Subject: Walking toy robot for our own range

Hello,

We mould small plastic parts and head and coil wire for toy brands, and we now want a toy of our own: a battery-operated walking robot for children from three up. It should cross the floor by itself while its arms swing and its head turns, with lights in visor, chest and blaster, and sound. One switch starts everything. The child must also be able to pose the arms, and will often hold a limb while the robot runs. We plan 100,000 a year.

As packed, forearms turned in and the 10 g blaster in the right hand, it must fit a space 280 mm high, 220 mm wide and 160 mm deep. It should weigh no more than 650 g with cells. On a hard floor we want at least 40 mm/s. It runs at 6 V on four AA cells (IEC LR6, up to 14.5 mm across and 50.5 mm long) and draws no more than 2.4 W while walking. The cells must stay shut in unless an adult uses a tool.

It must stand on a 10° slope whichever way it faces. The head must take the 0.34 N m torque test of EN 71-1. Foot, heel, fist, head and muzzle must each take 20 N from a child's hand. No gap that opens and closes as it walks may let in a 5 mm rod.

Two limits on our side. We can run side slides on only a few of the moulds, and assembly is by hand with drivers and small presses, so nothing may need setting or adjusting on the line.

Regards,
Product manager

## Design

**What the brief loads**

The figure is tall, narrow and driven from inside, and a child will fight the drive. At the 650 g limit it weighs 6.4 N. The hard cases are 20 N on a foot, 85 mm below the hip (1.7 N m); 20 N up at the heel; 20 N across the muzzle; and 0.34 N m on the head. All must pass through parts that also move about once a second.

**Shuffle or step**

A robot that lifts its feet must bring its weight over one of them. With legs 66 mm apart and the centre of mass near 125 mm, that is a lean of atan(33/125) = 15°, on a toy that must stand on a slope. I keep both feet down and let them slide past each other. Plain pads would slip equally both ways, so each foot has two ratchet rollers that roll ahead and lock when pushed back.

A foot fixed to a leg that swings ±10° would lift one roller by 59 × sin 10° = 10 mm. Each leg is therefore a parallelogram: a lever and a levelling link, 12 mm apart and 85 mm long, keep the sole flat.

**One motor for legs, arms and head**

Separate drives would need more leads and power, and would not stay in step. Two opposed cranks with 4 mm throw work in slots 23 mm above the hips. A link from each leg lever swings the arm. A fork on the left shoulder crank pushes a ball on the neck post, turning the head about 16° each way.

For drag I allow a tenth of the weight: 0.64 N × 85 mm = 0.054 N m per hip. With the pins upright, the legs need 0.054 × (4/27 + 4/19) = 0.019 N m at the crank. The arms, at 0.03 N m each, add 0.013. A 130 motor gives 1 mN m at 8,400 rpm. Through four spur stages, 133:1 at about 66%, that is 0.088 N m at 63 rpm, against 0.032 needed. Leaving out the last stage gives 52:1 and 0.038 N m, which is too close.

The gears are module 0.5 acetal, and the three compound ones run on 2 mm steel axles. Long tooth tips keep the contact ratio above 1.1 at full play.

**When a child holds on**

The output gear drives the crankshaft through sloping dogs under a spring, meant to slip near 0.15 N m. At dead centre the clutch cannot help: 20 N on the foot puts 1,700/23 = 74 N on a crank pin. The 5.5 mm acetal pin then bends at about 8 MPa, and the shaft's 3.4 mm hexagon at about 170 MPa. That shaft and the 4 mm rods that carry the legs are hardened boron steel, which yields above 640 MPa at bolt class 8.8. A sideways 20 N bends the hip rod at 1,700/6.28 = 270 MPa.

The heel load, 46 mm behind the ankle, presses 20 × 46.3/12 = 77 N into the levelling link. Its cross section buckles at π² × 2,700 × 69/85² = about 255 N.

Each arm clicks on its crank at about 0.14 N m, between stops. Each forearm turns ±32° against an O-ring. The head has stops at ±24°, where 0.34 N m is 41 N at the lugs. If the fork resists first, it sees 0.34/0.007 = 49 N.

**Cells high in the back, and a long heel**

Cells in the shins would lower the weight, but their leads would flex at every step. I stack the four across the back, 14.7 mm apart. This draws the weight backward, so the boot reaches 52.5 mm behind its own datum and only 31 mm ahead. The door has two tabs and a captive screw.

The motor takes 0.3 A, lamps and sound about 0.1 A. A resettable fuse guards against shorts, and a diode on the board against a reversed set. One reversed cell that made contact would be charged by the others and could burst. The ribs that hold the contact plates stand 1.45 mm from the wall and a loose plus contact 1.15 mm, so its flat end stops 0.3 mm short. This is to be checked before release with cells of several makes. The board is drawn without its diode, voice chip and other small components.

**Shells from plain moulds**

At this volume every plastic part is injection moulded. Torso and helmet part into front and back, limbs into inner and outer halves, so nearly every tool opens in one line, with draft on the walls and screw wells cored from outside. Only the neck post and the muzzle need a slide, for their bores.

Shells are ABS, 1.8 mm thick and 1.5 mm in the legs and blaster, which keeps the mass down. Windows are polycarbonate. Running parts are acetal, and the neck post is nylon. Lever and link are both acetal, so damp and warmth change their lengths alike. Pins and rods are headed from wire, contacts stamped from strip, and tyres pressed in natural rubber.

Motor, speaker, switch, fuse, lamps, plugs, O-rings and screws are bought.

**Leads that stay out of the linkage**

Five plugs, no two alike, meet one board on the gearbox. Gutters carry the leads across it. The head's four leads run down the hollow neck post, and the muzzle's two pass through shoulder and elbow to a socket in the fist. The supply leads have 40 mm of slack in a walled well, so the back shell can be laid aside.

**Built as a chassis**

Gears and motor go into the right gearbox half, and the left closes it. Cranks press home on hexagons, which hold them half a turn apart but would also let them on 60° out. Rods press in up to their collars. Legs and arms slide onto the rods, the head stands in its socket, and the drive can be tried before the torso closes. Six screws from behind open it for service, as the shoulder caps over the seam are glued to the front half only.

**Check against the brief**

- Size: met. 249.5 mm high, about 195 mm across the elbows, about 144 mm from heel to muzzle. Stopping the elbows sooner, as below, adds at most 118 × cos 24° × (1 − cos 29°) = 14 mm at the muzzle, with the forearm straight ahead: 158 mm, still inside with the feet side by side. At full stride one heel is 15 mm further back, so it must be packed with its feet level.
- Mass: met on paper. The budget is 400 g plus four 23 g cells, 492 g. My estimate piece by piece is nearer 560 g, to be weighed.
- Speed: met by calculation. Each foot swings 29.6 mm and loses about 6.7 mm before its rollers lock, so one turn gives 46 mm, or 48 mm/s. To be tested on real floors.
- Power: to be tested. 6 V × 0.4 A = 2.4 W leaves nothing to spare.
- Cells: met. The largest LR6 has 14.6 mm under the door's ribs and 55 mm between the contacts, spring included, and the door needs a screwdriver.
- Lights, sound, one switch: lamps in visor, chest and muzzle and a speaker in the helmet are fed through one slide switch. The board's circuit is still to be drawn and tried.
- Posing and held limbs: by hand each arm clicks between two lasting settings, 24° apart, and each forearm swivels. The clutch's slip depends on friction and is to be tested.
- 10° slope: missed facing downhill. Sideways: met, as it tips over its outer tyres only at atan(41/125) = 18°. Facing uphill, with rear rollers and heel 5 mm further forward, I estimate that it would tip backward at 10.5°, but at about 9.6° with all pivot play against it. The play gives 0.4/12 = 1.9° of free pitch, the price of bars only 12 mm apart in a slim shin. Where rollers and heel stand, the worst is atan(tan 9.6° + 5/125) = 11.8°, to be checked by tilting. Facing downhill it rolls away above about atan(0.3 × 1/7) = 2.5°, since its rollers run freely ahead. The rollers need a brake that never falls below 6.4 × sin 10°/2 = 0.56 N a foot. Friction varies, so I allow up to 1 N: 0.085 × (4/27 + 4/19) + 0.013 = 0.043 N m at the crank, of 0.088. Grip, pawls and power are to be tested with it.
- 5 mm gap: missed at the cuffs and the thighs. A curb keeps the heel gap under an estimated 4.5 mm. The notch over the instep would open to about 6.3 mm; a second curb leaves √(1.6² + 4.1²) = 4.4 mm there, or an estimated 4.8 mm with all pivot play. The cuff of a hanging arm swings to an estimated 2 mm from the thigh and opens well past 5 mm again, so it can pinch a finger. The elbows must stop sooner inward, to keep this gap wider than a finger; the angle is to be worked out. The wedge between the round top of each thigh and the torso also opens past 5 mm at the back, and needs a curb under the torso, hollowed to the sweep of the thigh; the gap left is to be checked.
- Head torque: to be tested. The fork's prongs reach about 30 MPa. A 20 N push across the face, 20 mm ahead of the neck, is harder: 0.4 N m, or 57 N and 35 MPa.
- 20 N by hand: the pins, rods, shaft and links of the legs hold by the sums above; the ABS round them is to be tested. On the head, 20 N acts 42 mm above the collar and bends the neck post at 840/90 = 9 MPa. The elbow stops are the weak spot: 20 N square to the muzzle, 114 mm from the elbow axis, gives 2.3 N m, or 214 N at the lugs. On lugs 2.3 mm tall that would be 27 MPa if both shared it and 54 MPa if one took it all, too much for ABS. So the lugs are 4.6 mm tall, with blocks to match, and one alone bears 214/(2.1 × 4.2) = 24 MPa. The fist, 67 mm from the axis, loads them less. To be tested.
- Few slides: met, on two moulds. No adjusting: missed. Shoulders and collars set the depth of shaft, cranks and rods; ankle pins and roller axles have none, so fixed stops in the press tools set their depth. But a hexagon fits six ways: a crank, the neck fork or the head can sit 60° out, and an arm's detent half a notch. Their seats must be keyed, for each side, to fit only the right way.
- 100,000 a year: suited to the moulds and headed parts; line time is not costed.

**It still pinches and rolls away**

The roller brakes, the elbows' nearer inward stop, the curb under the torso and the keyed seats aren't in the model that follows. All hold up release: stop and curb for safety, brakes and seats for the brief.

design.py (build123d, millimetres) builds the pieces and their assembly, and ends with product, the parts list, where each made piece names the folder of its shop programs. Its other words: bodies: what moves as one, the first standing still; joins: how the copies of a body hold; joints: a tree, each at 0 in the pose drawn; flexible: thin and springy; stops: copies that meet at the end of a range; loops: pins that close a linkage; couples: gears, screws, belts and cables; followers: pushed along until they touch; rolls: how it runs on the floor; springs: their two ends; cables: drawn only; order: each copy with the way it comes from, and how far; show: about six seconds of the product at work; along: threaded on before the wire is fixed; pushed: stays until it is moved on; yearly: how many are made in a year; spec: the ratings, loads, sizes and flows of such a product; drives: what moves each axis; tools: tool points with their payload. Part 1 of 4:

FILE: design.py
"""Battery-driven walking toy robot: one motor walks the legs, swings the arms and turns the head."""

import functools
import math
from bisect import bisect
from collections import namedtuple
from itertools import accumulate, product as product_of

from build123d import *


# A sculpted form. rows: (place along it, one edge, other edge, height above the parting, depth below it);
# ends: the depth of each round end (0 flat, None open); full: how square its upper and lower arch are.
Shape = namedtuple("Shape", "rows ends full count", defaults=[20])

# ---------------------------------------------------------------- mouldings in general
WALL, LEG_WALL = 1.8, 1.5
DRAFT, PIN_DRAFT, FORM_DRAFT = 1.0, 0.6, 1.5
PLAY, SEAM_PLAY, GLUE = 0.2, 0.3, 0.1  # running clearance, that of a bearing which is split at a seam, and bond line
CLOSE_PLAY = 0.1  # of gears, crankshaft and leg pivots on their steel pins
PRESS = 0.03  # interference of a moulded bore on a steel shaft; the crests of its knurl add 0.15 and are drawn plain
RING_CORD, RING_SQUEEZE = 1.5, 0.25  # of the O-rings that brake the elbows
STOP_W = 3.0  # the blocks that the lugs of neck and elbows meet
PEG_D = 3.0  # glued pegs of the trim
# Screw joints: a spigoted boss on one half, a well on the other
PILOT_D, PILOT_DEPTH, CLEAR_D, BOSS_D, SPIGOT_D, SPIGOT_H = 2.15, 19.0, 2.9, 5.6, 4.8, 1.0
WELL_D, WELL_OD, SEAT, LEAD_IN = 5.6, 8.2, 2.6, 0.3
SMALL_PILOT_D = 1.8  # for the 2.3 flanged screws

# ---------------------------------------------------------------- axes (in the robot's own frame: it faces -y, its left is +x)
HIP_Y, HIP_Z, ANKLE_Z, LINK_SPACING = -9.0, 110.0, 25.0, 12.0
CRANK_Z, THROW = 133.0, 4.0
LEG_X, SHOULDER_Z, ARM_X, ELBOW_Z, HEAD_Z = 33.0, 175.0, 81.5, 143.5, 220.5
HIP, LINK_TOP, CRANK = (HIP_Y, HIP_Z), (HIP_Y + LINK_SPACING, HIP_Z), (HIP_Y, CRANK_Z)
ANKLE, LINK_FOOT = (HIP_Y, ANKLE_Z), (HIP_Y + LINK_SPACING, ANKLE_Z)
LEVER_PIN, SHOULDER_THROW = (-1.0, 133.0), 11.0  # the ends of the arm link
SHOULDER_PIN = (-SHOULDER_THROW, SHOULDER_Z)
NECK_BALL = (7.0, 187.5)  # x and z of the ball that the fork pushes
FORK_X, FORK_SLOT = 5.9, (-2.3, 3.5)  # its inner face, and the sides of its slot; the head rests for a moment at each end of its swing
FORK_T, FORK_PRONG, FORK_TUBE_D = 3.4, (3.0, 1.6), 6.6  # the prongs are given at root and tip
FORK_HEX, FORK_PLUG_L, FORK_SOCKET_L = 5.6, 8.0, 12.0  # the hexagon that keys the fork to the left shoulder crank
HEAD_TURN, NECK_TRAVEL = 10.0, 24.0  # the head as it stands, and its stops to each side
NOTCHES, ARM_TRAVEL = 15, {1: 45.0, -1: 15.5}  # of the shoulder detent; the stops of a forced arm ahead and behind
RAISED = {1: 0.0, -1: 360 / NOTCHES}  # the right arm stands one click forward
TURNED_IN, SWIVEL = {1: 32.0, -1: 29.0}, 32.0  # the forearms as set, and their travel to each side, which keeps the cuffs off the thighs

# ---------------------------------------------------------------- head (X across, Y up, Z forward, from the middle of the helmet)
HELMET_R, EAR_X, HELMET_BASE = 25.0, 21.5, -23.5
EAR_D, EAR_H, EAR_PEG_D = 25.0, 4.5, 4.0
VISOR = [(-15.5, -11.5), (15.5, -11.5), (17.5, 9.5), (-17.5, 9.5)]
VISOR_FRAME, VISOR_PROUD, VISOR_T = 1.6, 0.4, 1.5
CHIN_H, MOUTH, MOUTH_H = 1.2, ((-5, -16.3), (5, -16.3), 1.4), 1.8
CHIN = [(-6, -20), (6, -20), (8, -14.5), (-8, -14.5)]
CREST_W, CREST_R, CREST_LIFT, CREST_FOOT = 11.0, 24.5, 4.5, 16.0
CREST_WALL, TRIM_WALL = 1.6, 1.5
HELMET_SCREWS, HELMET_PEGS = [(11, -15.5), (-11, -15.5)], [(12, 15), (-12, 15)]
SPEAKER_D, SPEAKER_AT, SPEAKER_FACE, SPEAKER_TAGS = 27.0, (0, 1.5), -17.0, [(3, -9), (-3, -9)]
SOUND_HOLE_D, SOUND_PITCH = 1.6, 4.5
# Neck post, heights from the floor
NECK_D, NECK_BORE, NECK_FLANGE_D, NECK_HEX, BALL_D = 10.0, 5.0, 14.0, 9.0, 4.4
MAST, HOLDER_D = [(3.4, -20), (6.4, -20), (5, -9), (3.6, -1), (-1, -4), (2, -10)], 8.0  # from the middle of the helmet
NECK_LUG, GROMMET = (9.2, 1.6), (5.3, 2.0, 5.0)  # reach and thickness; diameter, bore and length
NECK_FOOT, COLLAR, HELMET_FLOOR, HEAD_LAMP_Z = 185.0, (192.0, 195.2), 199.4, 219.5
BALL_STEM_D, NECK_PIVOT_D, NECK_PIVOT_END = 3.6, 7.6, 181.5  # the pivot stands in a socket of the gearbox

# ---------------------------------------------------------------- torso (X across, Y up from the floor, Z forward)
TRUNK = Shape(((123.5, -35, 35, 24.5, 16), (130, -35.5, 35.5, 26, 16), (138, -35, 35, 27.5, 16), (146, -36, 36, 29.5, 17), (155, -38.5, 38.5, 32, 18),
               (165, -41, 41, 33.5, 19), (174, -41, 41, 33, 19), (181, -40, 40, 28.5, 19), (189, -38, 38, 23, 18), (192.5, -35, 35, 18.5, 15),
               (194.5, -29, 29, 13, 12)), (0, 0), ((0.85, 0.7), (0.85, 0.8)), 24)
HUMP = Shape(((184, 14, 35, 15, 13), (199, 14, 35, 15, 13)), (4, 10), ((0.6, 0.6), (0.6, 0.6)), 14)
# Shoulder ball and flare: arches from a lower to an upper point, with their depth in front and behind
BULB = [((33, 155), (29, 191.5), 13, 12), ((38, 152), (37, 199), 17, 15), ((43.5, 151.3), (46.5, 202.5), 18.5, 16),
        ((48.5, 151.3), (56, 202), 18.5, 16), ((54, 151.5), (67, 200.5), 18, 15.5)]
FLARE = [((50.5, 150), (62, 207.5), 20.5, 18), ((57.5, 149.5), (79.5, 208), 23, 19)]
CAP_SEAT, CAP_TILT = (46.0, 198.8), 11.4
CAP_PEG, CAP_WALL = (0, 7), 1.4
CAP = Shape(((0.3, -9.5, 9.5, 4, 4), (7, -11.5, 11.5, 6, 6), (13.5, -12.5, 12.5, 9, 9)), (0, 0), ((0.4, 0.5), (0.4, 0.5)), 8)
DISC_AT, DISC_D, DISC_RIM, DISC_TILT = (48.0, 185.0), 13.0, 1.3, 13.0
RIVETS, RIVET_R, RIVET_H = [(63, 189), (59, 177), (54.5, 163.5)], 2.8, 1.0
PANES = [[(15.5, 180), (31, 180), (30.5, 188.5), (15.5, 188.5)], [(5, 165), (33, 165), (35, 174.5), (9, 174.5)]]
PANE_FLOORS = (14.5, 17.5)  # where the windows begin, inside the chest
LENS_FLANGE = [(3.5, 163.5), (31, 163.5), (31.5, 177), (29.5, 188), (14, 188), (14, 176), (7.5, 176)]
CHEST_LAMPS_AT = [(21.0, 170.6, 23.6), (20.0, 183.5, 15.5)]  # the base of the lamp behind the lower and the upper pane
SHIELD = [(0, 171), (7.5, 177.5), (8.5, 191), (-8.5, 191), (-7.5, 177.5)]
STERNUM = [(6, 131), (7, 162), (-7, 162), (-6, 131)]
PECTORAL, PECTORAL_LINE = [(11, 151.5), (27, 151), (29.5, 159.5), (10.5, 159.5)], [(14, 155.5), (25, 155.5)]
BELLY = [(7.8, 132.5), (13, 130), (42, 131), (42, 148.5), (32.5, 148.5), (30.5, 142.5), (23, 142.5), (20, 145.2), (14.5, 145.2), (13, 140), (8.2, 138)]
SHIELD_LINES, PANE_FRAME, BELT = (182.5, 186.5), 1.2, (-27, 27, 125, 128.3)
LOIN_RIBS, LOIN_RIB_L = (104, 109, 114), 14.0
RELIEF, BELLY_RECESS, BELLY_T = 0.7, 0.6, 1.3
CROTCH_X, CROTCH_Z, CROTCH_DEPTH = 17.5, 95.5, {1: 23.0, -1: 20.0}
PACK = [(31.3, 123.9), (31.3, 193), (-31.3, 193), (-31.3, 123.9), (-8, 123.9), (-7, 114.5), (7, 114.5), (8, 123.9)]  # battery box
PACK_DEPTH, DOOR_T, DOOR_SCREW, DOOR_CUP, DOOR_TABS = 27.0, 1.5, (0, 121.0), 2.2, (13.5, -13.5)
# Bay for four IEC LR6 (AA) cells, 14.5 x 50.5 at most
CELL_D, CELL_L, CELL_PITCH, BAY_Z, BAY_X, BAY_FLOOR, BAY_BACK = 14.3, 50.3, 14.7, 126.6, 28.2, 10.6, 9.2
BAY_TOP, CELL_Y = BAY_Z + 4 * CELL_PITCH, BAY_FLOOR + 7.25
CELL_Z = [BAY_Z + (k + 0.5) * CELL_PITCH for k in range(4)]
CONTACT_T, CONTACT_H, CONTACT_MARGIN, TAB_OFFSET, TAB_W, TAB_FOLD = 0.4, 14.6, 0.8, 4.0, 2.0, 3.4
PIP_D, PIP_H = 2.4, 0.6  # a dimple meets the plus of each cell, or centres its spring
CONTACT_PILOT = (1.6, (0, 12.2))  # the hole by which the die moves the strip
CONTACT_TEE = [(1, 0.55), (-0.55, 0.55), (-0.55, 2.2), (-1.45, 2.2)]  # half of a T rib that keeps the plates
CELL_SPRING = dict(wire=0.5, outer=4.8, active_coils=4, free_length=8.0, fitted_length=round(2 * (BAY_X - CONTACT_T) - PIP_H - CELL_L, 1))
SWITCH_AT, SWITCH_BODY, SWITCH_TRAVEL = (0, 109.6), (9.0, 4.0, 4.0), 2.0
SWITCH_SCREWS, SWITCH_BOSS_D = [(6.7, 0), (-6.7, 0)], 4.6  # their flanges clamp the back of the switch
FUSE_D, FUSE_T, FUSE_PITCH, FUSE_X = 7.4, 3.0, 5.1, 17.9  # a radial PTC on the plus tab
# Behind the bay, a walled well keeps the slack of the supply leads out of the linkage; they pass its floor and roof and a clip in tight slots
WIRE_WELL, WIRE_WALL, WIRE_WELL_H = (14.2, 23.6, 143.0, 174.0), 1.1, 5.0
WIRE_SLOT, FLOOR_SLOT_X, ROOF_SLOT_X, CLIP_Z = 1.0, 15.8, 22.0, 131.0
TORSO_SCREWS = [(45, 189), (-45, 189), (45, 161), (-45, 161), (7, 101), (-7, 101)]
GEARBOX_RIBS, GEARBOX_STOP = (144, 151, 19), (147, 148.2, 24.55)  # lower and upper edge, and depth
DOOR_TAB_W, DOOR_GRIPS = 6.0, (132, 136, 140)
DOOR_WAIST, KEEPER, DOOR_BOSS_END = (1.9, 2.6), (2.0, 4.8, 0.4), 13.5  # a washer on its waist keeps the screw in the door
SHOULDER_RIBS, RIB_T = (39.5, 50.0), 1.6  # half bearings of the shoulder cranks
ARM_STOP, ARM_FLOAT = (7.5, 2.8), 1.0  # its distance from the seam and its thickness; the room for an arm to click

# ---------------------------------------------------------------- arms (X backward, Y up, Z outward, from the shoulder or the elbow seam)
ARM_DROP = SHOULDER_Z - ELBOW_Z
UPPER_ARM = Shape(((-ARM_DROP, -14, 14, 14.2, 14), (-26, -14.6, 14.6, 14.4, 14.5), (-19, -16, 16, 15, 14.5), (-11, -17, 17, 15.5, 13.5),
                   (-3, -17, 17, 15, 12), (15.2, -17, 17, 11, 11)), (0, 17), ((0.58, 0.58), (0.58, 0.58)))
ROOT_D, ROOT_X = 29.0, 56.5
STRIPES, STRIPE_L, STRIPE_W = (7, 0, -7.5, -15), (22, 27, 28, 27), 4.4
ARM_SCREWS = [(6.5, -16.7), (-6.5, -16.7)]
SWIVEL_D, SWIVEL_BORE, SWIVEL_FLANGE_D, SWIVEL_TOP, SWIVEL_LUG = 15.0, 5.1, 18.6, 6.6, 11.7
RING_D, RING_AT, RING_SEAT = 11.0, 8.0, 2.2  # an 11 x 1.5 O-ring brakes the swivel
ARM_HUB_D, ARM_HUB_L, ARM_RIB_T, ARM_LUG, SPRING_RECESS = 14.6, 10.4, 2.5, (10.5, 13.5, 3.75), (11.3, 2.4)
ARM_DOGS, ARM_DOG_R, ARM_DOG_FLANK, DETENT_GAP, ARM_LUG_ANGLE = 5, 8.0, 45.0, 0.15, 44.5
DETENT_D, DETENT_T, DETENT_HUB_D, DETENT_FLOOR = 20.4, 2.4, 9.6, 1.6
JOURNAL_D, JOURNAL_DRAFT, JOURNAL_END, STUB_D, STUB_HEX, HEX_L = 11.4, 0.7, SHOULDER_RIBS[1] + RIB_T + 0.3, 8.65, 5.4, 3.0  # shoulder crank
DETENT_SPRING = dict(wire=0.9, outer=10.8, active_coils=3, free_length=11.5, fitted_length=round(ROOT_X + SPRING_RECESS[1] - JOURNAL_END, 1))
ARM_WIRE_HOLE = (0, 11.2)
SHOULDER_ROD_L, SHOULDER_ROD_SEAT = 116.0, (52.0, 59.0)  # the rod carries the arms until the torso is shut
DROOP, ELBOW_DROP = 8.0, 13.0
ELBOW_WALL = 3.0  # under the swivel
ELBOW = Shape(((-29, -15.5, 16, 16, 16), (-11, -15.5, 16, 16, 16), (-0.2, -14, 14, 14.2, 14.2)), (16, 0), ((0.56, 0.56), (0.56, 0.56)), 16)
FOREARM = Shape(((-3, -10, 10, 10, 10), (9, -14, 14, 14, 14), (22, -15, 15, 15, 15), (38, -14, 14, 14, 14), (54, -12.5, 12.5, 12.5, 12.5)),
                (0, 0), ((0.58, 0.58), (0.58, 0.58)), 12)
CUFF = [(-57, 13), (-56, 15), (-53, 15.3), (-52, 13.4), (-48, 11)]
PALM = Shape(((50, -11.5, 11.5, 10.5, 10.5), (62, -13.5, 13.5, 12, 11), (76, -13, 13, 11.5, 10)), (0, 6), ((0.75, 0.75), (0.75, 0.75)), 14)
FIST = Shape(((-14, -80, -61, 10, 12.5), (0, -81.5, -61, 10, 12.5), (14, -80, -61, 10, 12.5)), (3, 3), ((0.8, 0.8), (0.8, 0.8)), 14)
FINGER_PITCH, FINGER_RISE = 7.2, 1.3
FINGERS = Shape(tuple((k * FINGER_PITCH / 2, -81.7 + abs(k) * 0.4 - FINGER_RISE * (k % 2), -60.5, 10.2 + 0.5 * (k % 2), 12.8 + FINGER_RISE * (k % 2))
                      for k in range(-4, 5)), (2.5, 2.5), FIST.full, 40)
THUMB = Shape(((57.5, 7, 16, 7, 14.5), (76, 8.5, 15.5, 7, 13.5)), (5, 4), ((0.6, 0.6), (0.7, 0.7)), 14)
WRIST_SCREW, ELBOW_SCREW = (-60.0, -7.5), (7.0, -3.0)
GUARD, GUARD_DEPTH, GUARD_LUG, GUARD_PEGS = [(-51.5, -13), (-38, -14.5), (-21, -12.5), (-21, 12.5), (-38, 14.5), (-51.5, 13)], (6.5, 18.5), (-36, -15.5), [(-28, 0), (-44, 0)]
GUARD_RIBS, GUARD_RIB_SPAN = (-6, 0, 6), (-46, -26.5)
# Blaster, along the forearm
BARREL_Y, GRIP_X, GRIP_STEM = 35.0, -68.0, (4.5, 3.5)
GRIP_END = 9.0  # here the plug in the stem meets the socket in the fist
STEM_SEAT_FRONT, STEM_SEAT_WALL, STEM_SEAT_LEDGE = 2.0, 1.3, 0.6  # the seat in the fist that the stem is glued into
RECEIVER = [(-72, 26), (-52, 24.5), (-36, 27), (-34, 40), (-40, 42), (-70, 42)]
STOCK = [(-40, 29), (-31, 23), (-22, 22), (-22, 37), (-40, 39)]
GRIP = [(-75, 16.2), (-60, 16.2), (-55, 32), (-72, 32)]
MAGAZINE = [(-90, 17), (-83, 16.5), (-79.5, 30), (-86.5, 30)]
SIGHT, FRONT_SIGHT = [(-59, 40), (-57, 47), (-34, 47.5), (-37, 39)], [(-80, 39), (-78, 45.5), (-73, 45.5), (-71, 39)]
BARREL = [(-88, 6.2), (-87, 7.3), (-84.5, 7.3), (-83.7, 6.4), (-82.3, 6.4), (-81.5, 7.3), (-79, 7.3), (-78.2, 6.4), (-76.8, 6.4), (-76, 7.3), (-68, 7)]
SIGHT_HOLE, DRUM_AT, DRUM_D = ((-53, 44.2), (-47, 44.2), 2.6), (-43, 33.5), 8.0
RECEIVER_RIBS, STOCK_RIBS = (31, 36), (-25, -28.5, -32)
BLASTER_PEGS = [(-45, 33.5), (-28, 30.5)]
MUZZLE = [(-114, 1.8), (-113, 3.6), (-111, 4.8), (-108.5, 5.1), (-106, 4.8), (-104, 4), (-97, 4), (-96, 4.7), (-90, 4.7), (-89, 3.8), (-86.2, 3.8), (-86.1, 4.9), (-76.0, 4.9)]
LAMP_SEAT, SHANK_BORE = -84.8, 6.2  # the muzzle's shank is glued along the barrel, and the lamp lies on a step inside it

# ---------------------------------------------------------------- legs (X backward, Y up from the floor, Z outward from the middle of the leg)
LEG = Shape(((36, -16.5, 8.5, 16, 17), (48, -18, 10.5, 17.3, 20), (62, -19.5, 11.5, 18, 21), (76, -20, 11, 17.8, 19), (90, -19.5, 10.5, 16.3, 16.3),
             (100, -19.5, 11, 15, 14.8), (121.5, -19.5, 11, 15, 14.8)), (None, 10), ((0.82, 0.82), (0.82, 0.82)), 24)
LEG_HEM, LEG_NOTCH = [(-30, 38.5), (HIP_Y, 37), (20, 41.3)], (9.0, 41.0)
SHIN_PLATE_W, SHIN_PLATE_TOP = 24.0, 66.0
KNEE_AT, KNEE_SIZE, KNEE_H = (-20.6, 72.0), (27.0, 37.0), 8.0
SIDE_PAD_AT, SIDE_PAD_SEAT, SIDE_PAD_SIZE, SIDE_PAD_H = (-3.5, 57.0), 18.3, (14.0, 29.0), 4.5
KNEE_PAD, SIDE_PAD = (KNEE_SIZE, KNEE_H, 6, 1.1), (SIDE_PAD_SIZE, SIDE_PAD_H, 5, 0.8)  # with the number of ribs and their depth
PAD_PEGS, PAD_WALL = (8.5, -8.5), 1.3
LEG_SCREWS = {1: (-7.0, 57.0), -1: (-7.0, 92.0)}  # by the half that has the well
LEVER_X, LEVER_T, HUB_D, ROD_D, THIN_ROD_D, PIN_D, CRANK_PIN_D = 22.0, 3.0, 7.0, 4.0, 3.0, 4.6, 5.5
LEVER = [(HIP_Y + y, z) for y, z in ((-3.5, ANKLE_Z), (3.5, ANKLE_Z), (6.5, 48), (6.5, 98), (7.5, 106), (7.5, 125), (11.5, 130), (11.5, 136), (3.5, 143),
                                     (-4, 143), (-5.7, 138), (-6.5, 132), (-5.6, 125), (-5.6, 116), (-4.2, 104), (-5.2, 94), (-5.2, 46), (-3.7, 36))]
LEVER_RIB = [(HIP_Y + y, z) for y, z in ((-2.9, ANKLE_Z), (-0.9, ANKLE_Z), (-1.2, 36), (-2.6, 47), (-2.6, 86), (-4.6, 86), (-4.6, 46), (-3.1, 36))]
LEVER_RIB_H, LEVER_PIN_END = 3.5, 31.5
LINK_WEB, LINK_RIB, LINK_HUB_X = (6.0, 3.6), (2.4, 7.6), (19.2, 38.2)  # a cross section that buckles at 260 N, and the ends of the upper hub
ARM_LINK_X, ARM_LINK_T, SHOULDER_WEB_X = 25.3, 2.5, 28.1
HIP_ROD_L, LINK_ROD_L, ANKLE_PIN_L, ANKLE_HUB, HIP_HUB_L = 88.0, 76.0, 27.0, 11.0, 8.5
ROD_KNURL, PIN_KNURL = (-15.5, -12.4), (-3, 3)  # where they are pressed in
# Each rod is pressed in from the right until its collar meets the gearbox; the collar is the thrust face of that side
COLLAR_H, COLLAR_T, HIP_FACE, LINK_FACE = 0.8, 1.2, LEVER_X - 0.3, LINK_HUB_X[0] - 0.3

# ---------------------------------------------------------------- feet (from the floor under the middle of the leg)
BOOT_Y, SOLE_Z, SOLE_TOP = -14.0, 1.5, 7.0
BOOT = Shape(((SOLE_TOP, -28.5, 28.5, 31, 52.5), (12, -28.3, 28.3, 30.7, 52), (18, -27.5, 27.5, 29.3, 50), (25, -25.5, 25.5, 25, 46), (31, -22.5, 22.5, 16.5, 40),
              (34, -20, 20, 10.5, 36), (35.5, -17.5, 17.5, 6.5, 32.5)), (None, 0), ((0.88, 0.88), (0.28, 0.72)), 16)
SOLE = Shape(((SOLE_Z, -27.3, 27.3, 29.8, 51.3), (3.5, -28.3, 28.3, 30.8, 52.3), (SOLE_TOP, -28.5, 28.5, 31, 52.5)), (0, None), BOOT.full, 7)
INSTEP = [(-7.5, -17.5), (-13, -31), (-12, -35), (12, -35), (13, -31), (7.5, -17.5)]
TEETH_Y, TOOTH_W, TOOTH_TOP = (-29, -19, -9, 1, 11), 4.6, 18.0
TOE_BARS, TOE_BAR_W, TOE_W, TOE_TOP = [(10, 13), (16.5, 16.5), (23, 13)], 3.2, 14.0, 26.5
TOE_RIBS, TOE_RIB_W = (5.3, -5.3), 2.2
ANKLE_OPENING, ANKLE_CAP = (-16.1, 7.0), ANKLE_Z + (THIN_ROD_D + CLOSE_PLAY) / 2  # for lever and link; where the boot's ribs land on the saddles
# Behind the opening a curb, turned about the ankle, runs inside the hem of the leg and leaves no gap for a finger
HEEL_CURB, CURB_TOP = [(0, 21.4), (6, 21.1), (10, 20.4), (12, 19.5), (13.2, 18.3), (14, 16.4)], 38.4
INSTEP_CURB = [(0, 16.6), (7, 16.5), (8, 15.7), (9, 14.3), (10.3, 12.5)]  # ahead of the opening, under the notch in the leg
SOLE_SCREWS, SOLE_POST = [(0, -20.5), (17, -3), (-17, -3)], 14.0
ROLLERS_Y, TYRE_D, TYRE_SEAT_D, TYRE_W, RATCHET_W, FLOAT = (-32.5, 26.5), 14.0, 9.0, 4.0, 8.0, 1.0
ROLLER_HUB_D, TONGUE_W, TONGUE_TOP = 4.3, 5.0, 12.8
RATCHET_TEETH, RATCHET_R, AXLE_D, AXLE_L, SADDLE_X, SADDLE_T = 8, (4.6, 6.0), 2.0, 25.8, 11.2, 2.0

# ---------------------------------------------------------------- gearbox (X backward, Y up from the floor, Z to the robot's left)
MODULE, WHEEL_TEETH, SHIFT, MESH_PLAY, FACE = 0.5, 36, 0.3, 0.1, 2.5
ADDENDUM = {SHIFT: 1.2, -SHIFT: 0.9}  # in modules; with these long tips the contact ratio stays above 1.1 at full play
STAGE_ANGLES = (62.0, 143.0, 39.0, 141.0)  # from the crankshaft to the third, second and first gear and the motor
STAGE_PINIONS = (14, 10, 10, 9)
RATIO = math.prod(WHEEL_TEETH / count for count in STAGE_PINIONS)
WHEEL_X, PINION_L, GEAR_HUB_L = (3.4, 6.4, 9.4), (5.3, 3.5, 3.5), (3.3, 3.3, 0.0)  # third, second, first gear
BOX = [(-13.5, 105.8), (7.3, 105.8), (9, 126), (9, 168), (-2, 171.5), (-6.5, 177.3), (-8.5, 185), (-17.5, 185), (-24, 169), (-24.5, 138), (-21, 128), (-14, 120.5)]
BOX_X, BOX_PLATE, BOX_WALL = 14.0, 1.6, 1.4
BOX_SCREWS = [(-3, 118), (4.7, 131.3), (-20.3, 141.2), (-13, 180.6)]
BOX_WEBS = {1: [(-18.4, 181), (-8.3, 181), (-9.4, 183.9), (-17, 183.9)], -1: [(-19.4, 178), (-16, 178), (-16, 183.8), (-17, 183.8)]}
GEAR_HUB_D, SLEEVE_D, AXLE_BOSS_D, CRADLE_D, PINION_ROOM_D, MOTOR_WINDOW = 3.8, 5.7, 4.6, 9.6, 6.9, (-6.5, 6.5, -7.2, 5.4)
GEAR_AXLE_X, GEAR_AXLE_L, GEAR_AXLE_KNURL = -6.5, 22.0, (-10.7, -8)  # pressed to the floor of a right boss; the other end runs through a left one
CRANK_X, CRANK_HUB_D, CRANK_WEB, CRANK_WEB_W, CLUTCH_D, CLUTCH_T = LEVER_X - 0.3, 7.4, 2.6, 6.4, 15.0, 2.2
MOTOR_FACE, MOTOR_D, MOTOR_FLATS, MOTOR_L, MOTOR_NOSE_D = 4.2, 20.0, 15.0, 25.0, 6.15  # a 130 can
MOTOR_TERMINALS = [(4.6, -6.0), (-4.6, -6.0)]
OUTPUT_X, OUTPUT_W, SLEEVE_END, COLLAR_X = -1.4, 3.5, 5.2, 9.8
# The crankshaft ends in hexagons, which key the clutch hub and set the cranks half a turn apart; the hub is pressed up to a shoulder, the cranks home
CRANKSHAFT_L, CRANKSHAFT_HEX, HEX_START, CRANK_HUB_X = 41.0, 3.4, BOX_X + 0.2, BOX_X + 0.3
CRANKSHAFT_FLATS = [(-CRANKSHAFT_L / 2, OUTPUT_X), (HEX_START, CRANKSHAFT_L / 2)]
BEARING_X, CLUTCH_JOURNAL_D = 11.0, 6.4  # the inner ends of its greased bearings; on the right the clutch hub is the journal
DOGS, DOG_R, DOG_H, DOG_FLANK = 6, 5.3, 0.8, 30.0
CLUTCH_SPRING = dict(wire=0.6, outer=5.4, active_coils=3, free_length=6.1, fitted_length=round(COLLAR_X - SLEEVE_END, 1))
EAR, EAR_END, SHOULDER_ROD_KNURL = [(3, 168), (3, 178), (-3, 178), (-7, 174), (-2, 168)], {1: FORK_X - SEAM_PLAY, -1: -8.0}, (-7, -4)  # for the shoulder rod
NECK_SOCKET, NECK_SOCKET_X, NECK_SLOT_W = (-10, 5.5), 5.5, 3.2  # the head's leads are laid in through the slot at its back
GUTTER, TOP_FENCE = [(7.6, 165), (9, 165), (9, 174.2), (5, 174.2), (5, 172.8), (7.6, 172.8)], (-10, -8.5, 183, 187.2)  # for the leads that cross the gearbox
LAMP_HOLDER_W, LAMP_HOLDER_T = 5.4, 1.2
BOARD_AT, BOARD_X, BOARD_SIZE, BOARD_T, BOARD_HOLES = (-10.0, 157.0), 17.6, (26.0, 27.0), 1.0, [(-9.4, 5), (-6.2, -10.2)]
BOARD_CORNER, BOARD_HOLE_D, BOARD_POST_D, LEAD_PITCH = 1.0, 2.7, 4.6, 2.5
# Keyed plugs and their right-angle sockets. ends: the width beyond the outer pins; setback: of the pins from the mouth; nose, grip: the plug inside and outside
Series = namedtuple("Series", "pitch ends depth height setback hole nose grip")
PICOBLADE, JST_PH = Series(1.25, 3.0, 5.5, 3.5, 4.45, 0.5, 3.0, 1.0), Series(2.0, 3.9, 7.6, 4.8, 6.25, 0.75, 4.8, 2.0)
# Series, poles, and the place and turn of the mouth on the board; no two are alike
SOCKETS = {"Supply": (JST_PH, 2, (12.5, -9.8), -90), "Motor": (PICOBLADE, 3, (12.5, -3.0), -90), "Head": (PICOBLADE, 4, (12.5, 4.2), -90),
           "Muzzle": (PICOBLADE, 2, (12.5, 10.8), -90), "Chest": (PICOBLADE, 5, (-2.5, 13.0), 0)}

# ---------------------------------------------------------------- modelling aids
# Every moulding is drawn with its parting on XY and its pull along Z.


def tan(degrees):
    return math.tan(math.radians(degrees))


def polar(radius, degrees, centre=(0, 0)):
    return (centre[0] + radius * math.cos(math.radians(degrees)), centre[1] + radius * math.sin(math.radians(degrees)))


def both(points):
    """The points and their mirror images across X = 0."""
    return [(way * x, y) for x, y in points for way in (1, -1)]


def across(points, way):
    return [(way * x, y) for x, y in points]


def turn_of(points):
    return sum(a[0] * b[1] - a[1] * b[0] for a, b in zip(points, [*points[1:], points[0]]))


def outline(points, radius=0.0):
    """A polygon with rounded corners, as a sketch."""
    with BuildSketch() as plan:
        Polygon(*(points if turn_of(points) > 0 else points[::-1]), align=None)
        if radius:
            fillet(plan.vertices(), radius)
    return plan.sketch


def panel(x0, x1, y0, y1, radius=0.0):
    return outline([(x0, y0), (x1, y0), (x1, y1), (x0, y1)], radius)


def grown(points, amount):
    """The polygon whose sides lie that much further out."""
    way = amount if turn_of(points) > 0 else -amount
    sides = [(Vector(*b) - Vector(*a)).normalized() for a, b in zip(points, [*points[1:], points[0]])]
    shifts = [(p + q) * (way / (1 + p.dot(q))) for p, q in zip([sides[-1], *sides], sides)]
    return [(x + shift.Y, y - shift.X) for (x, y), shift in zip(points, shifts)]


def disc(d):
    with BuildSketch() as plan:
        Circle(d / 2)
    return plan.sketch


def hexagon(flats):
    return outline([polar(flats / math.sqrt(3), 60 * k) for k in range(6)])


def bar(a, b, width):
    """A round-ended bar from a to b, as a sketch."""
    with BuildSketch() as plan:
        SlotCenterPoint(((a[0] + b[0]) / 2, (a[1] + b[1]) / 2), b, width)
    return plan.sketch


class Post(BasePartObject):
    """A round post or hole, d across at z0; it narrows toward z1 by the draft (widens, if that is negative)."""

    def __init__(self, d, z0, z1, draft=PIN_DRAFT, mode=Mode.ADD):
        height, seat = abs(z1 - z0), Plane((0, 0, z0), x_dir=(0.6, 0.8, 0), z_dir=(0, 0, z1 - z0))
        super().__init__(Solid.make_cone(d / 2, d / 2 - height * tan(draft), height, seat) if draft else Solid.make_cylinder(d / 2, height, seat), mode=mode)


class Prism(BasePartObject):
    """A sketch drawn at z0 and extruded to z1; it narrows on the way by the draft (widens, if that is negative)."""

    def __init__(self, sketch, z0, z1, draft=0.0, mode=Mode.ADD):
        solids = [Solid.extrude(face.moved(Pos(0, 0, z0)), (0, 0, z1 - z0)) for face in sketch.faces()]
        if draft:
            neutral = Plane((0, 0, z0), z_dir=(0, 0, z1 - z0))
            solids = [s.draft([f for f in s.faces() if abs(f.normal_at().Z) < 0.5], neutral, draft) for s in solids]
        super().__init__(Part(solids), mode=mode)


class Rib(Prism):
    """A drafted block that has its sizes at z0."""

    def __init__(self, x0, x1, y0, y1, z0, z1, draft=PIN_DRAFT, mode=Mode.ADD):
        super().__init__(panel(x0, x1, y0, y1), z0, z1, draft, mode)


class Turned(BasePartObject):
    """A round body along X through (x, radius) pairs; its seam lies beside the parting."""

    def __init__(self, profile, mode=Mode.ADD):
        points = [(profile[0][0], 0), *profile, (profile[-1][0], 0)]
        section = Face(Wire.make_polygon([(x, 0.6 * r, 0.8 * r) for x, r in points]))
        super().__init__(Solid.revolve(section, 360, Axis.X), mode=mode)


class Bore(BasePartObject):
    """A cylinder that lies in the parting, from a to b."""

    def __init__(self, d, a, b, mode=Mode.ADD):
        along = Vector(*b) - Vector(*a)
        seam = Vector(-along.Y, along.X).normalized() * 0.6 + Vector(0, 0, 0.8)
        super().__init__(Solid.make_cylinder(d / 2, along.length, Plane(a, x_dir=seam, z_dir=along)), mode=mode)


def stop_lugs(flange, reach, y0, y1, travel):
    """Two sectors on a flange round Y, whose flanks lie flat on the stop blocks at the ends of the travel."""
    apex = -STOP_W / 2 / math.sin(math.radians(travel))
    with BuildPart() as lugs:
        with Locations(Rot(0, 0, 90)):
            Turned([(y0 + 0.05, flange - 0.5), (y0 + 0.2, reach), (y1 - 0.2, reach), (y1 - 0.05, flange - 0.5)])
        for way in (1, -1):
            with Locations(Rot(90, 0, 0)):
                Prism(outline([(0, way * apex), *((x * 30 * tan(travel), way * (apex + 30)) for x in (1, -1))]), -y0 + 1, -y1 - 1, 0, Mode.SUBTRACT)
    return lugs.part


def layer(body, sketch, side=1, draft=0.0, start=2.0):
    """The part of a body that lies over a sketch: a raised plate, an inlay, a pane."""
    with BuildPart() as part:
        Prism(sketch, side * start, side * 50, draft)
        add(body, mode=Mode.INTERSECT)
    return part.part


def height_of(shape, spot, side=1):
    """How far the surface of a shape lies from the parting, over a spot."""
    return max(side * point.Z for point, _ in shape.find_intersection_points(Axis((*spot, 0), (0, 0, side))))


def leave_posts(spots, d, side, floor=0.0):
    """In the room of a shell: keeps posts standing from the wall to the floor height."""
    with Locations(*spots):
        Post(d, floor, floor + side * 45, -PIN_DRAFT, Mode.SUBTRACT)


def lead_in(d, z, inward):
    """Chamfers the mouth of a bore."""
    Post(d + 2 * LEAD_IN, z, z + inward * (LEAD_IN + 0.1), 45, Mode.SUBTRACT)


def bore_bosses(room, spots, side, floor=0.0):
    """In a shell: a locating spigot and a pilot hole on each screw boss."""
    for spot in spots:
        tip = floor - side * SPIGOT_H
        with Locations(spot):
            Post(SPIGOT_D, floor, tip, DRAFT)
            Post(PILOT_D, tip, tip + side * min(height_of(room, spot, side) - side * tip - 0.5, PILOT_DEPTH), PIN_DRAFT, Mode.SUBTRACT)
            lead_in(PILOT_D, tip, side)


def bore_wells(spots, side, floor=0.0):
    """In a shell: the well for each screw head, its hole, and the recess for the other half's spigot."""
    with Locations(*spots):
        Post(WELL_D, floor + side * SEAT, floor + side * 45, -PIN_DRAFT, Mode.SUBTRACT)
        Post(CLEAR_D, floor, floor + side * (SEAT + 1), 0, Mode.SUBTRACT)
        Post(SPIGOT_D + 0.1, floor + side * SPIGOT_H, floor - side * 0.1, -2 * DRAFT, Mode.SUBTRACT)


def bore_seat(d, z0, z1, low, high, step=0.0):
    """A bore from low to high that has its size between z0 and z1; beyond them it opens by the step and with draft."""
    Post(d, z0, z1, 0, Mode.SUBTRACT)
    for start, end in ((z0, low), (z1, high)):
        if start != end:
            Post(d + step, start, end, -PIN_DRAFT, Mode.SUBTRACT)


def half_of(shape, side):
    """What lies on one side of the parting."""
    with BuildPart() as half:
        add(shape)
        Rib(-300, 300, -300, 300, 0, -side * 100, 0, Mode.SUBTRACT)
    return half.part


def flipped(shape, plane):
    """The mirror image of a piece, for the other side of the robot."""
    with BuildPart() as other:
        add(shape)
        mirror(about=plane, mode=Mode.REPLACE)
    return other.part


def smooth(rows):
    """The sizes at any place between the rows, on curves that never overshoot them."""
    places = [row[0] for row in rows]
    rates = [[(v - u) / (b[0] - a[0]) for u, v in zip(a[1:], b[1:])] for a, b in zip(rows, rows[1:])]
    slopes = [rates[0], *([2 * p * q / (p + q) if p * q > 0 else 0 for p, q in zip(a, b)] for a, b in zip(rates, rates[1:])), rates[-1]]

    def sizes(s):
        k = min(max(bisect(places, s) - 1, 0), len(rows) - 2)
        h = places[k + 1] - places[k]
        t = (s - places[k]) / h
        return [(1 + 2 * t) * (1 - t) ** 2 * a + t * (1 - t) ** 2 * h * p + t * t * (3 - 2 * t) * b + t * t * (t - 1) * h * q
                for a, b, p, q in zip(rows[k][1:], rows[k + 1][1:], slopes[k], slopes[k + 1])]

    return sizes


def sections(rows, ends, inset, count):
    """Evenly spaced sections of a form, or of the room that lies inset under its surface."""
    given, first, last = smooth(rows), rows[0][0], rows[-1][0]

    def outside(s):
        x0, x1, up, down = given(s)
        k = math.prod(math.sqrt(1 - (0.98 * (1 - abs(s - end) / depth)) ** 2) for end, depth in zip((first, last), ends) if depth and abs(s - end) < depth)
        return (-(x0 + x1 - (x1 - x0) * k) / 2, (x0 + x1 + (x1 - x0) * k) / 2, up * k, down * k)

    def section(s):
        turns = [math.pi * (k / 40 - 0.5) for k in range(41)] if inset else [0]
        tried = [[v - inset * math.cos(t) for v in outside(min(max(s + inset * math.sin(t), first), last))] for t in turns]
        x0, x1, up, down = ((min if inset > 0 else max)(column) for column in zip(*tried))
        return (s, -x0, x1, up, down)

    start, stop = (end + way * (-0.5 * abs(inset) if depth is None else inset) for end, way, depth in zip((first, last), (1, -1), ends))
    fine = [section(start + (stop - start) * k / 300) for k in range(301)]
    run = [0, *accumulate(math.hypot(b[0] - a[0], max(abs(v - u) for u, v in zip(a[1:], b[1:]))) for a, b in zip(fine, fine[1:]))]
    marks = [(min(bisect(run, at := run[-1] * k / (count - 1)) - 1, 299), at) for k in range(count)]
    return [section(fine[i][0] + (fine[i + 1][0] - fine[i][0]) * (at - run[i]) / (run[i + 1] - run[i])) for i, at in marks]


def arch(a, b, height, full, sink, lean=0.0, draft=FORM_DRAFT):
    """An arch that stands on a and b. full: how far its sides rise and its top spreads (0.55 an ellipse, 1 nearly square)."""
    a, b, (rise, spread) = Vector(*a), Vector(*b), full
    along, middle, way = (b - a).normalized(), (a + b) / 2, math.copysign(1, height)
    half, aside = (b - a).length / 2, Vector(-along.Y, along.X)
    waist = half - tan(draft) * rise * abs(height)
    poles = [(-half, -way * sink), (-waist, rise * height), (-spread * waist, height), (spread * waist, height), (waist, rise * height), (half, -way * sink)]
    return Edge.make_bspline([middle + along * u + aside * (lean * way * z) + Vector(0, 0, z) for u, z in poles], [0, 0, 0, 0, 0.5, 0.5, 1, 1, 1, 1], 3)


def closed(edge):
    return Wire([edge, Edge.make_line(edge @ 1, edge @ 0)])


@functools.cache
def form(shape, side, inset=0.0, sink=0.4):
    """A smooth solid along Y through a Shape's rows. side 1 or -1: the half above or below the parting, which reaches a little past it; 0: the whole."""
    rows, wires = sections(shape.rows, shape.ends, inset, shape.count), []
    middle, reach = (rows[0][0] + rows[-1][0]) / 2, (rows[-1][0] - rows[0][0]) / 2
    for s, x0, x1, up, down in rows:
        if side:
            wires.append(closed(arch((x0, s), (x1, s), up if side > 0 else -down, shape.full[side < 0], sink + abs(inset) / 4, (middle - s) / reach * tan(DRAFT))))
        else:
            wires.append(Wire([arch((x0, s), (x1, s), up, shape.full[0], 0, 0, 0), arch((x1, s), (x0, s), -down, shape.full[1], 0, 0, 0)]))
    return Solid.make_loft(wires)


# ---------------------------------------------------------------- head


def ball(radius, side=1, centre=(0, 0, 0)):
    """A sphere whose seam and poles lie away from that side."""
    return Solid.make_sphere(radius, Plane(centre, x_dir=(0, 0, -side), z_dir=(1, 0, 0)))


@functools.cache
def helmet_body(side, inset=0.0):
    """A ball with flats for the ear caps and the neck."""
    floor = HELMET_BASE + inset * (HELMET_FLOOR - HEAD_Z - HELMET_BASE) / WALL
    with BuildPart() as body:
        add(ball(HELMET_R - inset, side))
        Rib(inset - EAR_X, EAR_X - inset, floor, 30, -side * inset / 2, side * 30, PIN_DRAFT, Mode.INTERSECT)
    return body.part


@functools.cache
def helmet_notches(side):
    """What opens to the seam: the neck's hexagon, and the seats of ear and crest pegs."""
    with BuildPart() as notches:
        with Locations(Rot(-90, 0, 0)):
            Prism(hexagon(NECK_HEX + GLUE), -HELMET_R - 1, HELMET_FLOOR - HEAD_Z + 1)
        for way in (1, -1):
            Bore(EAR_PEG_D + GLUE, (way * (EAR_X - 3), 0), (way * (EAR_X + 1), 0))
        Bore(PEG_D + GLUE, (0, HELMET_R - 3), (0, HELMET_R + 1))
    return notches.part


def make_helmet_front():
    with BuildPart() as room:
        add(helmet_body(1, WALL))
        leave_posts(HELMET_SCREWS + HELMET_PEGS, BOSS_D, 1)
    with BuildPart() as shell:
        add(helmet_body(1))
        add(layer(ball(HELMET_R + RELIEF), outline(grown(VISOR, VISOR_FRAME), 3.5), draft=DRAFT))  # the visor's frame
        add(layer(ball(HELMET_R + CHIN_H), outline(CHIN, 1.5), draft=DRAFT))
        add(layer(ball(HELMET_R + MOUTH_H), bar(*MOUTH)))
        add(room.part, mode=Mode.SUBTRACT)
        add(visor_window(), mode=Mode.SUBTRACT)
        bore_bosses(helmet_body(1, WALL), HELMET_SCREWS + HELMET_PEGS, 1)
        add(helmet_notches(1), mode=Mode.SUBTRACT)
    return shell.part


def make_helmet_back():
    with BuildPart() as room:
        add(helmet_body(-1, WALL))
        leave_posts(HELMET_SCREWS, WELL_OD, -1)
        leave_posts(HELMET_PEGS, 3.4, -1, -SPIGOT_H)
        with BuildPart(mode=Mode.SUBTRACT):  # the speaker's seat
            with Locations(SPEAKER_AT):
                Post(SPEAKER_D + 2.6, SPEAKER_FACE + 2.2, -HELMET_R, -DRAFT)
                Post(SPEAKER_D + GLUE, SPEAKER_FACE, 0, -DRAFT, Mode.SUBTRACT)
                Post(SPEAKER_D - 2, SPEAKER_FACE, -HELMET_R, DRAFT, Mode.SUBTRACT)
    with BuildPart() as shell:
        add(helmet_body(-1))
        add(room.part, mode=Mode.SUBTRACT)
        bore_wells(HELMET_SCREWS, -1)
        with Locations(*HELMET_PEGS):
            Post(PILOT_D - 0.15, -SPIGOT_H, 1.8, 0)
        with Locations(SPEAKER_AT, *(polar(SOUND_PITCH * ring, 60 * k / ring, SPEAKER_AT) for ring in (1, 2) for k in range(6 * ring))):
            Post(SOUND_HOLE_D, SPEAKER_FACE - 1, -30, 0, Mode.SUBTRACT)  # sound holes
        add(helmet_notches(-1), mode=Mode.SUBTRACT)
    return shell.part


def visor_window(gap=0.0):
    with BuildPart() as window:
        Prism(outline(grown(VISOR, 0.2 - gap), 2.2 - gap), 6, HELMET_R + 2, DRAFT)
    return window.part


def make_visor():
    inside = HELMET_R - WALL - GLUE
    with BuildPart() as visor:
        add(visor_window(GLUE))
        add(ball(HELMET_R + VISOR_PROUD), mode=Mode.INTERSECT)
        add(layer(ball(inside), panel(-7, 7, VISOR[0][1] - 1.6, VISOR[2][1] + 1.6, 1)))  # flanges above and below
        add(ball(inside - 1.1), mode=Mode.SUBTRACT)
        add(layer(ball(HELMET_R + VISOR_PROUD - VISOR_T), outline(grown(VISOR, -1.4), 1), draft=DRAFT), mode=Mode.SUBTRACT)
    return visor.part


def make_crest():
    """Z is up. A hollow ridge that lies on the helmet."""
    with BuildPart() as crest:
        Rib(-CREST_W / 2, CREST_W / 2, -30, 30, CREST_FOOT, 35, 2 * DRAFT)
        add(ball(CREST_R, 1, (0, 0, CREST_LIFT)), mode=Mode.INTERSECT)
        add(ball(HELMET_R + GLUE), mode=Mode.SUBTRACT)
        add(crest_hollow(CREST_WALL), mode=Mode.SUBTRACT)
        Post(PEG_D - 0.1, HELMET_R - WALL, CREST_R + CREST_LIFT - 1, -PIN_DRAFT)
    return crest.part


def crest_hollow(wall):
    return layer(ball(CREST_R - wall, 1, (0, 0, CREST_LIFT)), panel(wall - CREST_W / 2, CREST_W / 2 - wall, -12, 12, 1), start=12, draft=DRAFT)


def make_ear_cap():
    radius = (EAR_D ** 2 / 4 + (EAR_H - 1) ** 2) / (2 * (EAR_H - 1))
    with BuildPart() as cap:
        Post(EAR_D, 0, EAR_H + 1, 5)
        add(ball(radius, 1, (0, 0, EAR_H - radius)), mode=Mode.INTERSECT)
        add(layer(ball(radius - TRIM_WALL, 1, (0, 0, EAR_H - radius)), disc(EAR_D - 6), start=-1), mode=Mode.SUBTRACT)
        Post(EAR_PEG_D - 0.1, -2.6, EAR_H - 1, -PIN_DRAFT)
        Post(1.8, -2.6, EAR_H - 1.5, 0, Mode.SUBTRACT)
    return cap.part


def neck_bore():
    """The way for the head's wires."""
    with BuildPart() as bore:
        with Locations(Rot(-90, 0, 0)):
            Post(NECK_BORE + 0.4, NECK_PIVOT_END - HEAD_Z - 0.01, HELMET_FLOOR - HEAD_Z + 2.5, PIN_DRAFT)
    return bore.part


def make_neck_post():
    """A flanged tube on a pivot, with the ball for the fork, two stop lugs and a mast for the visor's lamp."""
    r, pivot, flange, low, high = NECK_D / 2, NECK_PIVOT_D / 2, NECK_FLANGE_D / 2, COLLAR[0] - PLAY, COLLAR[1] + PLAY
    base, top, lamp = HEAD_Z + HELMET_BASE, HELMET_FLOOR + 0.1, HEAD_LAMP_Z - HEAD_Z
    with BuildPart() as post:
        with Locations(Pos(0, -HEAD_Z) * Rot(0, 0, 90)):
            Turned([(NECK_PIVOT_END, pivot - 0.2), (NECK_PIVOT_END + 0.5, pivot), (NECK_FOOT, pivot), (NECK_FOOT + 0.05, r), (low - NECK_LUG[1] - 0.1, r),
                    (low - NECK_LUG[1], flange), (low - 0.5, flange), (low - 0.05, flange - 0.5), (low, r), (high, r), (high + 0.05, flange + 0.5), (high + 0.5, flange + 1),
                    (base - 0.1, flange + 1), (base - 0.05, r - 1), (top, r - 1), (top + 0.05, flange), (top + 1.9, flange), (top + 2, r - 1)])
        with Locations(Rot(-90, 0, 0)):
            Prism(hexagon(NECK_HEX), base - HEAD_Z - 0.5, top - HEAD_Z + 0.5)
        Bore(BALL_STEM_D, (r - 1, NECK_BALL[1] - HEAD_Z), (NECK_BALL[0], NECK_BALL[1] - HEAD_Z))
        add(stop_lugs(flange - 0.2, NECK_LUG[0], low - NECK_LUG[1] - HEAD_Z, low - 0.1 - HEAD_Z, NECK_TRAVEL))
        add(ball(BALL_D / 2, 1, (NECK_BALL[0], NECK_BALL[1] - HEAD_Z, 0)))
        Prism(outline(MAST), -1.2, 1.2)
        with Locations((0, lamp)):
            Post(HOLDER_D, -1.4, 1.4, 0)
            Post(5 + 1.5 * GLUE, -2, 2, 0, Mode.SUBTRACT)  # for a 5 mm lamp
        add(neck_bore(), mode=Mode.SUBTRACT)
    return post.part


# ---------------------------------------------------------------- torso

CAP_PLACE = Pos(*CAP_SEAT) * Rot(0, 0, -CAP_TILT)
CELL_WAYS = (-1, 1, -1, 1)  # where each cell's plus points
BRIDGES = [(CELL_WAYS[k], CELL_Z[k] + CELL_PITCH / 2) for k in range(3)]  # side and height of each plate
ENDS = [(1, CELL_Z[0]), (1, CELL_Z[3])]
TABS = [*BRIDGES, *((way, z + TAB_OFFSET) for way, z in ENDS)]


@functools.cache
def shoulder(side, inset=0.0):
    """The left shoulder: a ball with a seat for the cap, and the flare."""
    sink, arches = 0.55 + inset / 4, []
    for low, high, *depth in BULB:
        step = (Vector(*high) - Vector(*low)).normalized() * inset * 1.05
        arches.append(closed(arch(Vector(*low) + step, Vector(*high) - step, side * (depth[side < 0] - inset), (0.62, 0.62), sink)))
    (a, b, *inner), (c, d, *outer) = FLARE
    a, c, d, b = grown([a, c, d, b], -inset)
    with BuildPart() as body:
        add(Solid.make_loft(arches))
        with Locations(CAP_PLACE):
            Rib(-inset, 30, -inset, 15, -side * 2, side * 30, -DRAFT, Mode.SUBTRACT)
        add(Solid.make_loft([closed(arch(a, b, side * (inner[side < 0] - inset), (0.52, 0.56), sink + 0.15, -tan(DRAFT))),
                             closed(arch(c, d, side * (outer[side < 0] - inset), (0.52, 0.56), sink + 0.15, tan(3)))]))
    return body.part

def block(points, corner, depth, edge, side, inset, sink):
    """A drafted block with a rounded top edge."""
    with BuildPart() as body:
        Prism(outline(grown(points, -inset), corner), -side * (sink + inset / 4), side * (depth - inset), DRAFT)
        if edge:
            fillet(body.faces().sort_by(Axis.Z)[-1 if side > 0 else 0].edges(), edge)
    return body.part


@functools.cache
def torso_body(side, inset=0.0):
    hump = form(HUMP, side, inset, 0.25)
    with BuildPart() as body:
        add(form(TRUNK, side, inset))
        for limb in (shoulder(side, inset), hump):
            add([limb, limb.mirror(Plane.YZ)])
        add(block(both([(CROTCH_X, CROTCH_Z)]) + both([(-CROTCH_X, 142)]), 8 - inset, CROTCH_DEPTH[side], (6 if side > 0 else 4) - inset, side, inset, 0.85))
        if side < 0:
            add(block(PACK, 2.2 - inset / 2, PACK_DEPTH, 0, side, inset, 1.0))
    return body.part


@functools.cache
def torso_notches(side):
    """What opens to the seam: neck, arms, cap pegs, hip bosses and leg levers."""
    reach, mouth = -HIP_Y if side > 0 else LINK_TOP[0], HUB_D / 2 + 0.3
    with BuildPart() as notches:
        Bore(NECK_D + SEAM_PLAY, (0, COLLAR[0] - 0.5), (0, COLLAR[1] + 0.5))
        for way in (1, -1):
            Bore(ROOT_D + 2, (way * (ROOT_X - ARM_FLOAT), SHOULDER_Z), (way * 76, SHOULDER_Z))
            for x in SHOULDER_RIBS:
                d = JOURNAL_D - 2 * (x - SHOULDER_RIBS[0]) * tan(JOURNAL_DRAFT)
                Bore(d + SEAM_PLAY, (way * (x - 1), SHOULDER_Z), (way * (x + RIB_T + 1), SHOULDER_Z))
            Bore(PEG_D + GLUE, *((way * p.X, p.Y) for p in ((CAP_PLACE * Pos(CAP_PEG[1], y)).position for y in (-3, 0.5))))
            with Locations(Pos(way * (CROTCH_X - 1), HIP_Z) * Rot(0, 90, 0)):
                Prism(outline([(side, -mouth), *(polar(-side * (HUB_D + PLAY) / 2, side * a, (-side * reach, 0)) for a in range(90, -91, -15)), (side, mouth)]), -2, 2)
            x0, x1 = sorted((way * (LEVER_X - PLAY), way * (LEVER_X + LEVER_T + PLAY)))
            floor = (TRUNK.rows[0][0] - 0.5, TRUNK.rows[0][0] + WALL + 1)
            Rib(x0, x1, *floor, side * (18.2 if side > 0 else 5), -side, -PIN_DRAFT)
            Rib(x0, x1, *floor, side * 2, -side, -20)  # its lead-in
    return notches.part


def torso_half(side):
    """What both halves have: collar, neck stop, shoulder bearings, arm stops, and bosses or wells."""
    with BuildPart() as room:
        add(torso_body(side, WALL))
        Rib(-NECK_FLANGE_D / 2, NECK_FLANGE_D / 2, COLLAR[0], COLLAR[1], -side * 2, side * 30, -PIN_DRAFT, Mode.SUBTRACT)
        Rib(-STOP_W / 2, STOP_W / 2, COLLAR[0] - PLAY - NECK_LUG[1], COLLAR[1], side * (NECK_FLANGE_D / 2 + SEAM_PLAY), side * 30, -0.5, Mode.SUBTRACT)
        for x, way in product_of(SHOULDER_RIBS, (1, -1)):
            Rib(*sorted((way * x, way * (x + RIB_T))), SHOULDER_Z - 8, SHOULDER_Z + 7, -side * 2, side * 30, -0.5, Mode.SUBTRACT)
        with BuildPart(mode=Mode.SUBTRACT):  # the lug of each arm lies flat on a block at the end of its travel
            for way in (1, -1):
                x0, x1 = sorted((way * (SHOULDER_RIBS[1] + 1 if side > 0 else SHOULDER_RIBS[1] + RIB_T + 1.4), way * (ROOT_X - ARM_FLOAT - 0.15)))
                Rib(x0, x1, SHOULDER_Z - 20, SHOULDER_Z + ARM_STOP[1], side * ARM_STOP[0], side * 30, -0.5)
            with Locations(Pos(0, SHOULDER_Z) * Rot(side * (90 - ARM_LUG_ANGLE - ARM_TRAVEL[side]), 0, 0)):
                Rib(-80, 80, -40, 0, -50, 50, 0, Mode.SUBTRACT)
        leave_posts(TORSO_SCREWS, BOSS_D if side > 0 else WELL_OD, side)
    with BuildPart() as outside:
        add(torso_body(side))
        with Locations(Rot(0, 0, 90)):
            Turned([(COLLAR[1] - 2, 11), (COLLAR[1] - 0.15, 9.5), (COLLAR[1], NECK_D / 2 - 1)])
    return half_of(outside.part, side), room.part


@functools.cache
def disc_seats():
    """Where the shoulder discs lie, on the front half."""
    top = height_of(shoulder(1), DISC_AT) + 0.4
    return [Pos(way * DISC_AT[0], DISC_AT[1], top) * Rot(-DISC_TILT, 0, 0) for way in (1, -1)]


def belly_cutter(way, gap=0.0):
    with BuildPart() as cutter:
        Prism(outline(across(grown(BELLY, -gap), way), 0.6), -2, 40, -PIN_DRAFT)
    return cutter.part


def make_torso_front():
    outside, hollow = torso_half(1)
    with BuildPart() as room:
        add(hollow)
        for way in (1, -1):  # ribs that locate the gearbox
            Rib(*sorted((way * (BOX_X + GLUE), way * (BOX_X + 1.3))), *GEARBOX_RIBS, 40, -0.5, Mode.SUBTRACT)
        for x, y in TORSO_SCREWS[-2:]:  # webs that tie the lowest bosses to the wall
            Rib(x - 2.2, x + 2.2, CROTCH_Z, y, 0, 30, -PIN_DRAFT, Mode.SUBTRACT)
        Rib(-BOX_X - 0.5, BOX_X + 0.5, *GEARBOX_STOP, 40, -PIN_DRAFT, Mode.SUBTRACT)
    with BuildSketch() as plates:
        add([outline(SHIELD, 1), outline(STERNUM, 1), panel(*BELT, 1)])
        for way in (1, -1):
            add([outline(across(points, way), 1.5) for points in (PECTORAL, *(grown(pane, PANE_FRAME) for pane in PANES))])
        for y in SHIELD_LINES:
            add(bar((-5, y), (5, y), 1.1), mode=Mode.SUBTRACT)
        add([bar(*across(PECTORAL_LINE, way), 1.1) for way in (1, -1)], mode=Mode.SUBTRACT)
    with BuildPart() as recess:
        add([belly_cutter(1), belly_cutter(-1)])
        add(form(TRUNK, 1, BELLY_RECESS), mode=Mode.SUBTRACT)
    with BuildPart() as shell:
        add(outside)
        add(layer(form(TRUNK, 1, -RELIEF), plates.sketch, start=8))
        add(recess.part, mode=Mode.SUBTRACT)
        with Locations(*disc_seats()):
            Post(DISC_D + 2, 0, -3, -20)
            Post(DISC_D + GLUE, -0.5, 0.5, -15, Mode.SUBTRACT)
        for x, y in RIVETS:
            z = height_of(shoulder(1), (x, y)) + RIVET_H - RIVET_R
            add([ball(RIVET_R, 1, (way * x, y, z)) for way in (1, -1)])
        for y in LOIN_RIBS:
            Prism(bar((-LOIN_RIB_L / 2, y), (LOIN_RIB_L / 2, y), 2.4), CROTCH_DEPTH[1] - 1, CROTCH_DEPTH[1] + RELIEF, 10)
        add(room.part, mode=Mode.SUBTRACT)
        for (pane, floor), way in product_of(zip(PANES, PANE_FLOORS), (1, -1)):
            Prism(outline(across(pane, way), 0.8), floor, 40, PIN_DRAFT, Mode.SUBTRACT)
        bore_bosses(torso_body(1, WALL), TORSO_SCREWS, 1)
        add(torso_notches(1), mode=Mode.SUBTRACT)
    return shell.part


def door_plan(gap=0.0):
    with BuildSketch() as plan:
        add(panel(-BAY_X - 1.1 - gap, BAY_X + 1.1 + gap, BAY_Z - 0.8 - gap, BAY_TOP + 0.8 + gap, 1 + gap))
        add(bar(DOOR_SCREW, (0, BAY_Z + 3), WELL_OD + 1 + 2 * gap))
    return plan.sketch


def tab_pockets():
    """Under the rim of the bay, for the door's tabs; they are cored from the inside."""
    with BuildPart() as pockets:
        for x in DOOR_TABS:
            Rib(x - DOOR_TAB_W / 2 - 0.4, x + DOOR_TAB_W / 2 + 0.4, BAY_TOP - 1, BAY_TOP + 4, DOOR_T - PACK_DEPTH, 1 - BAY_BACK, -PIN_DRAFT)
    return pockets.part
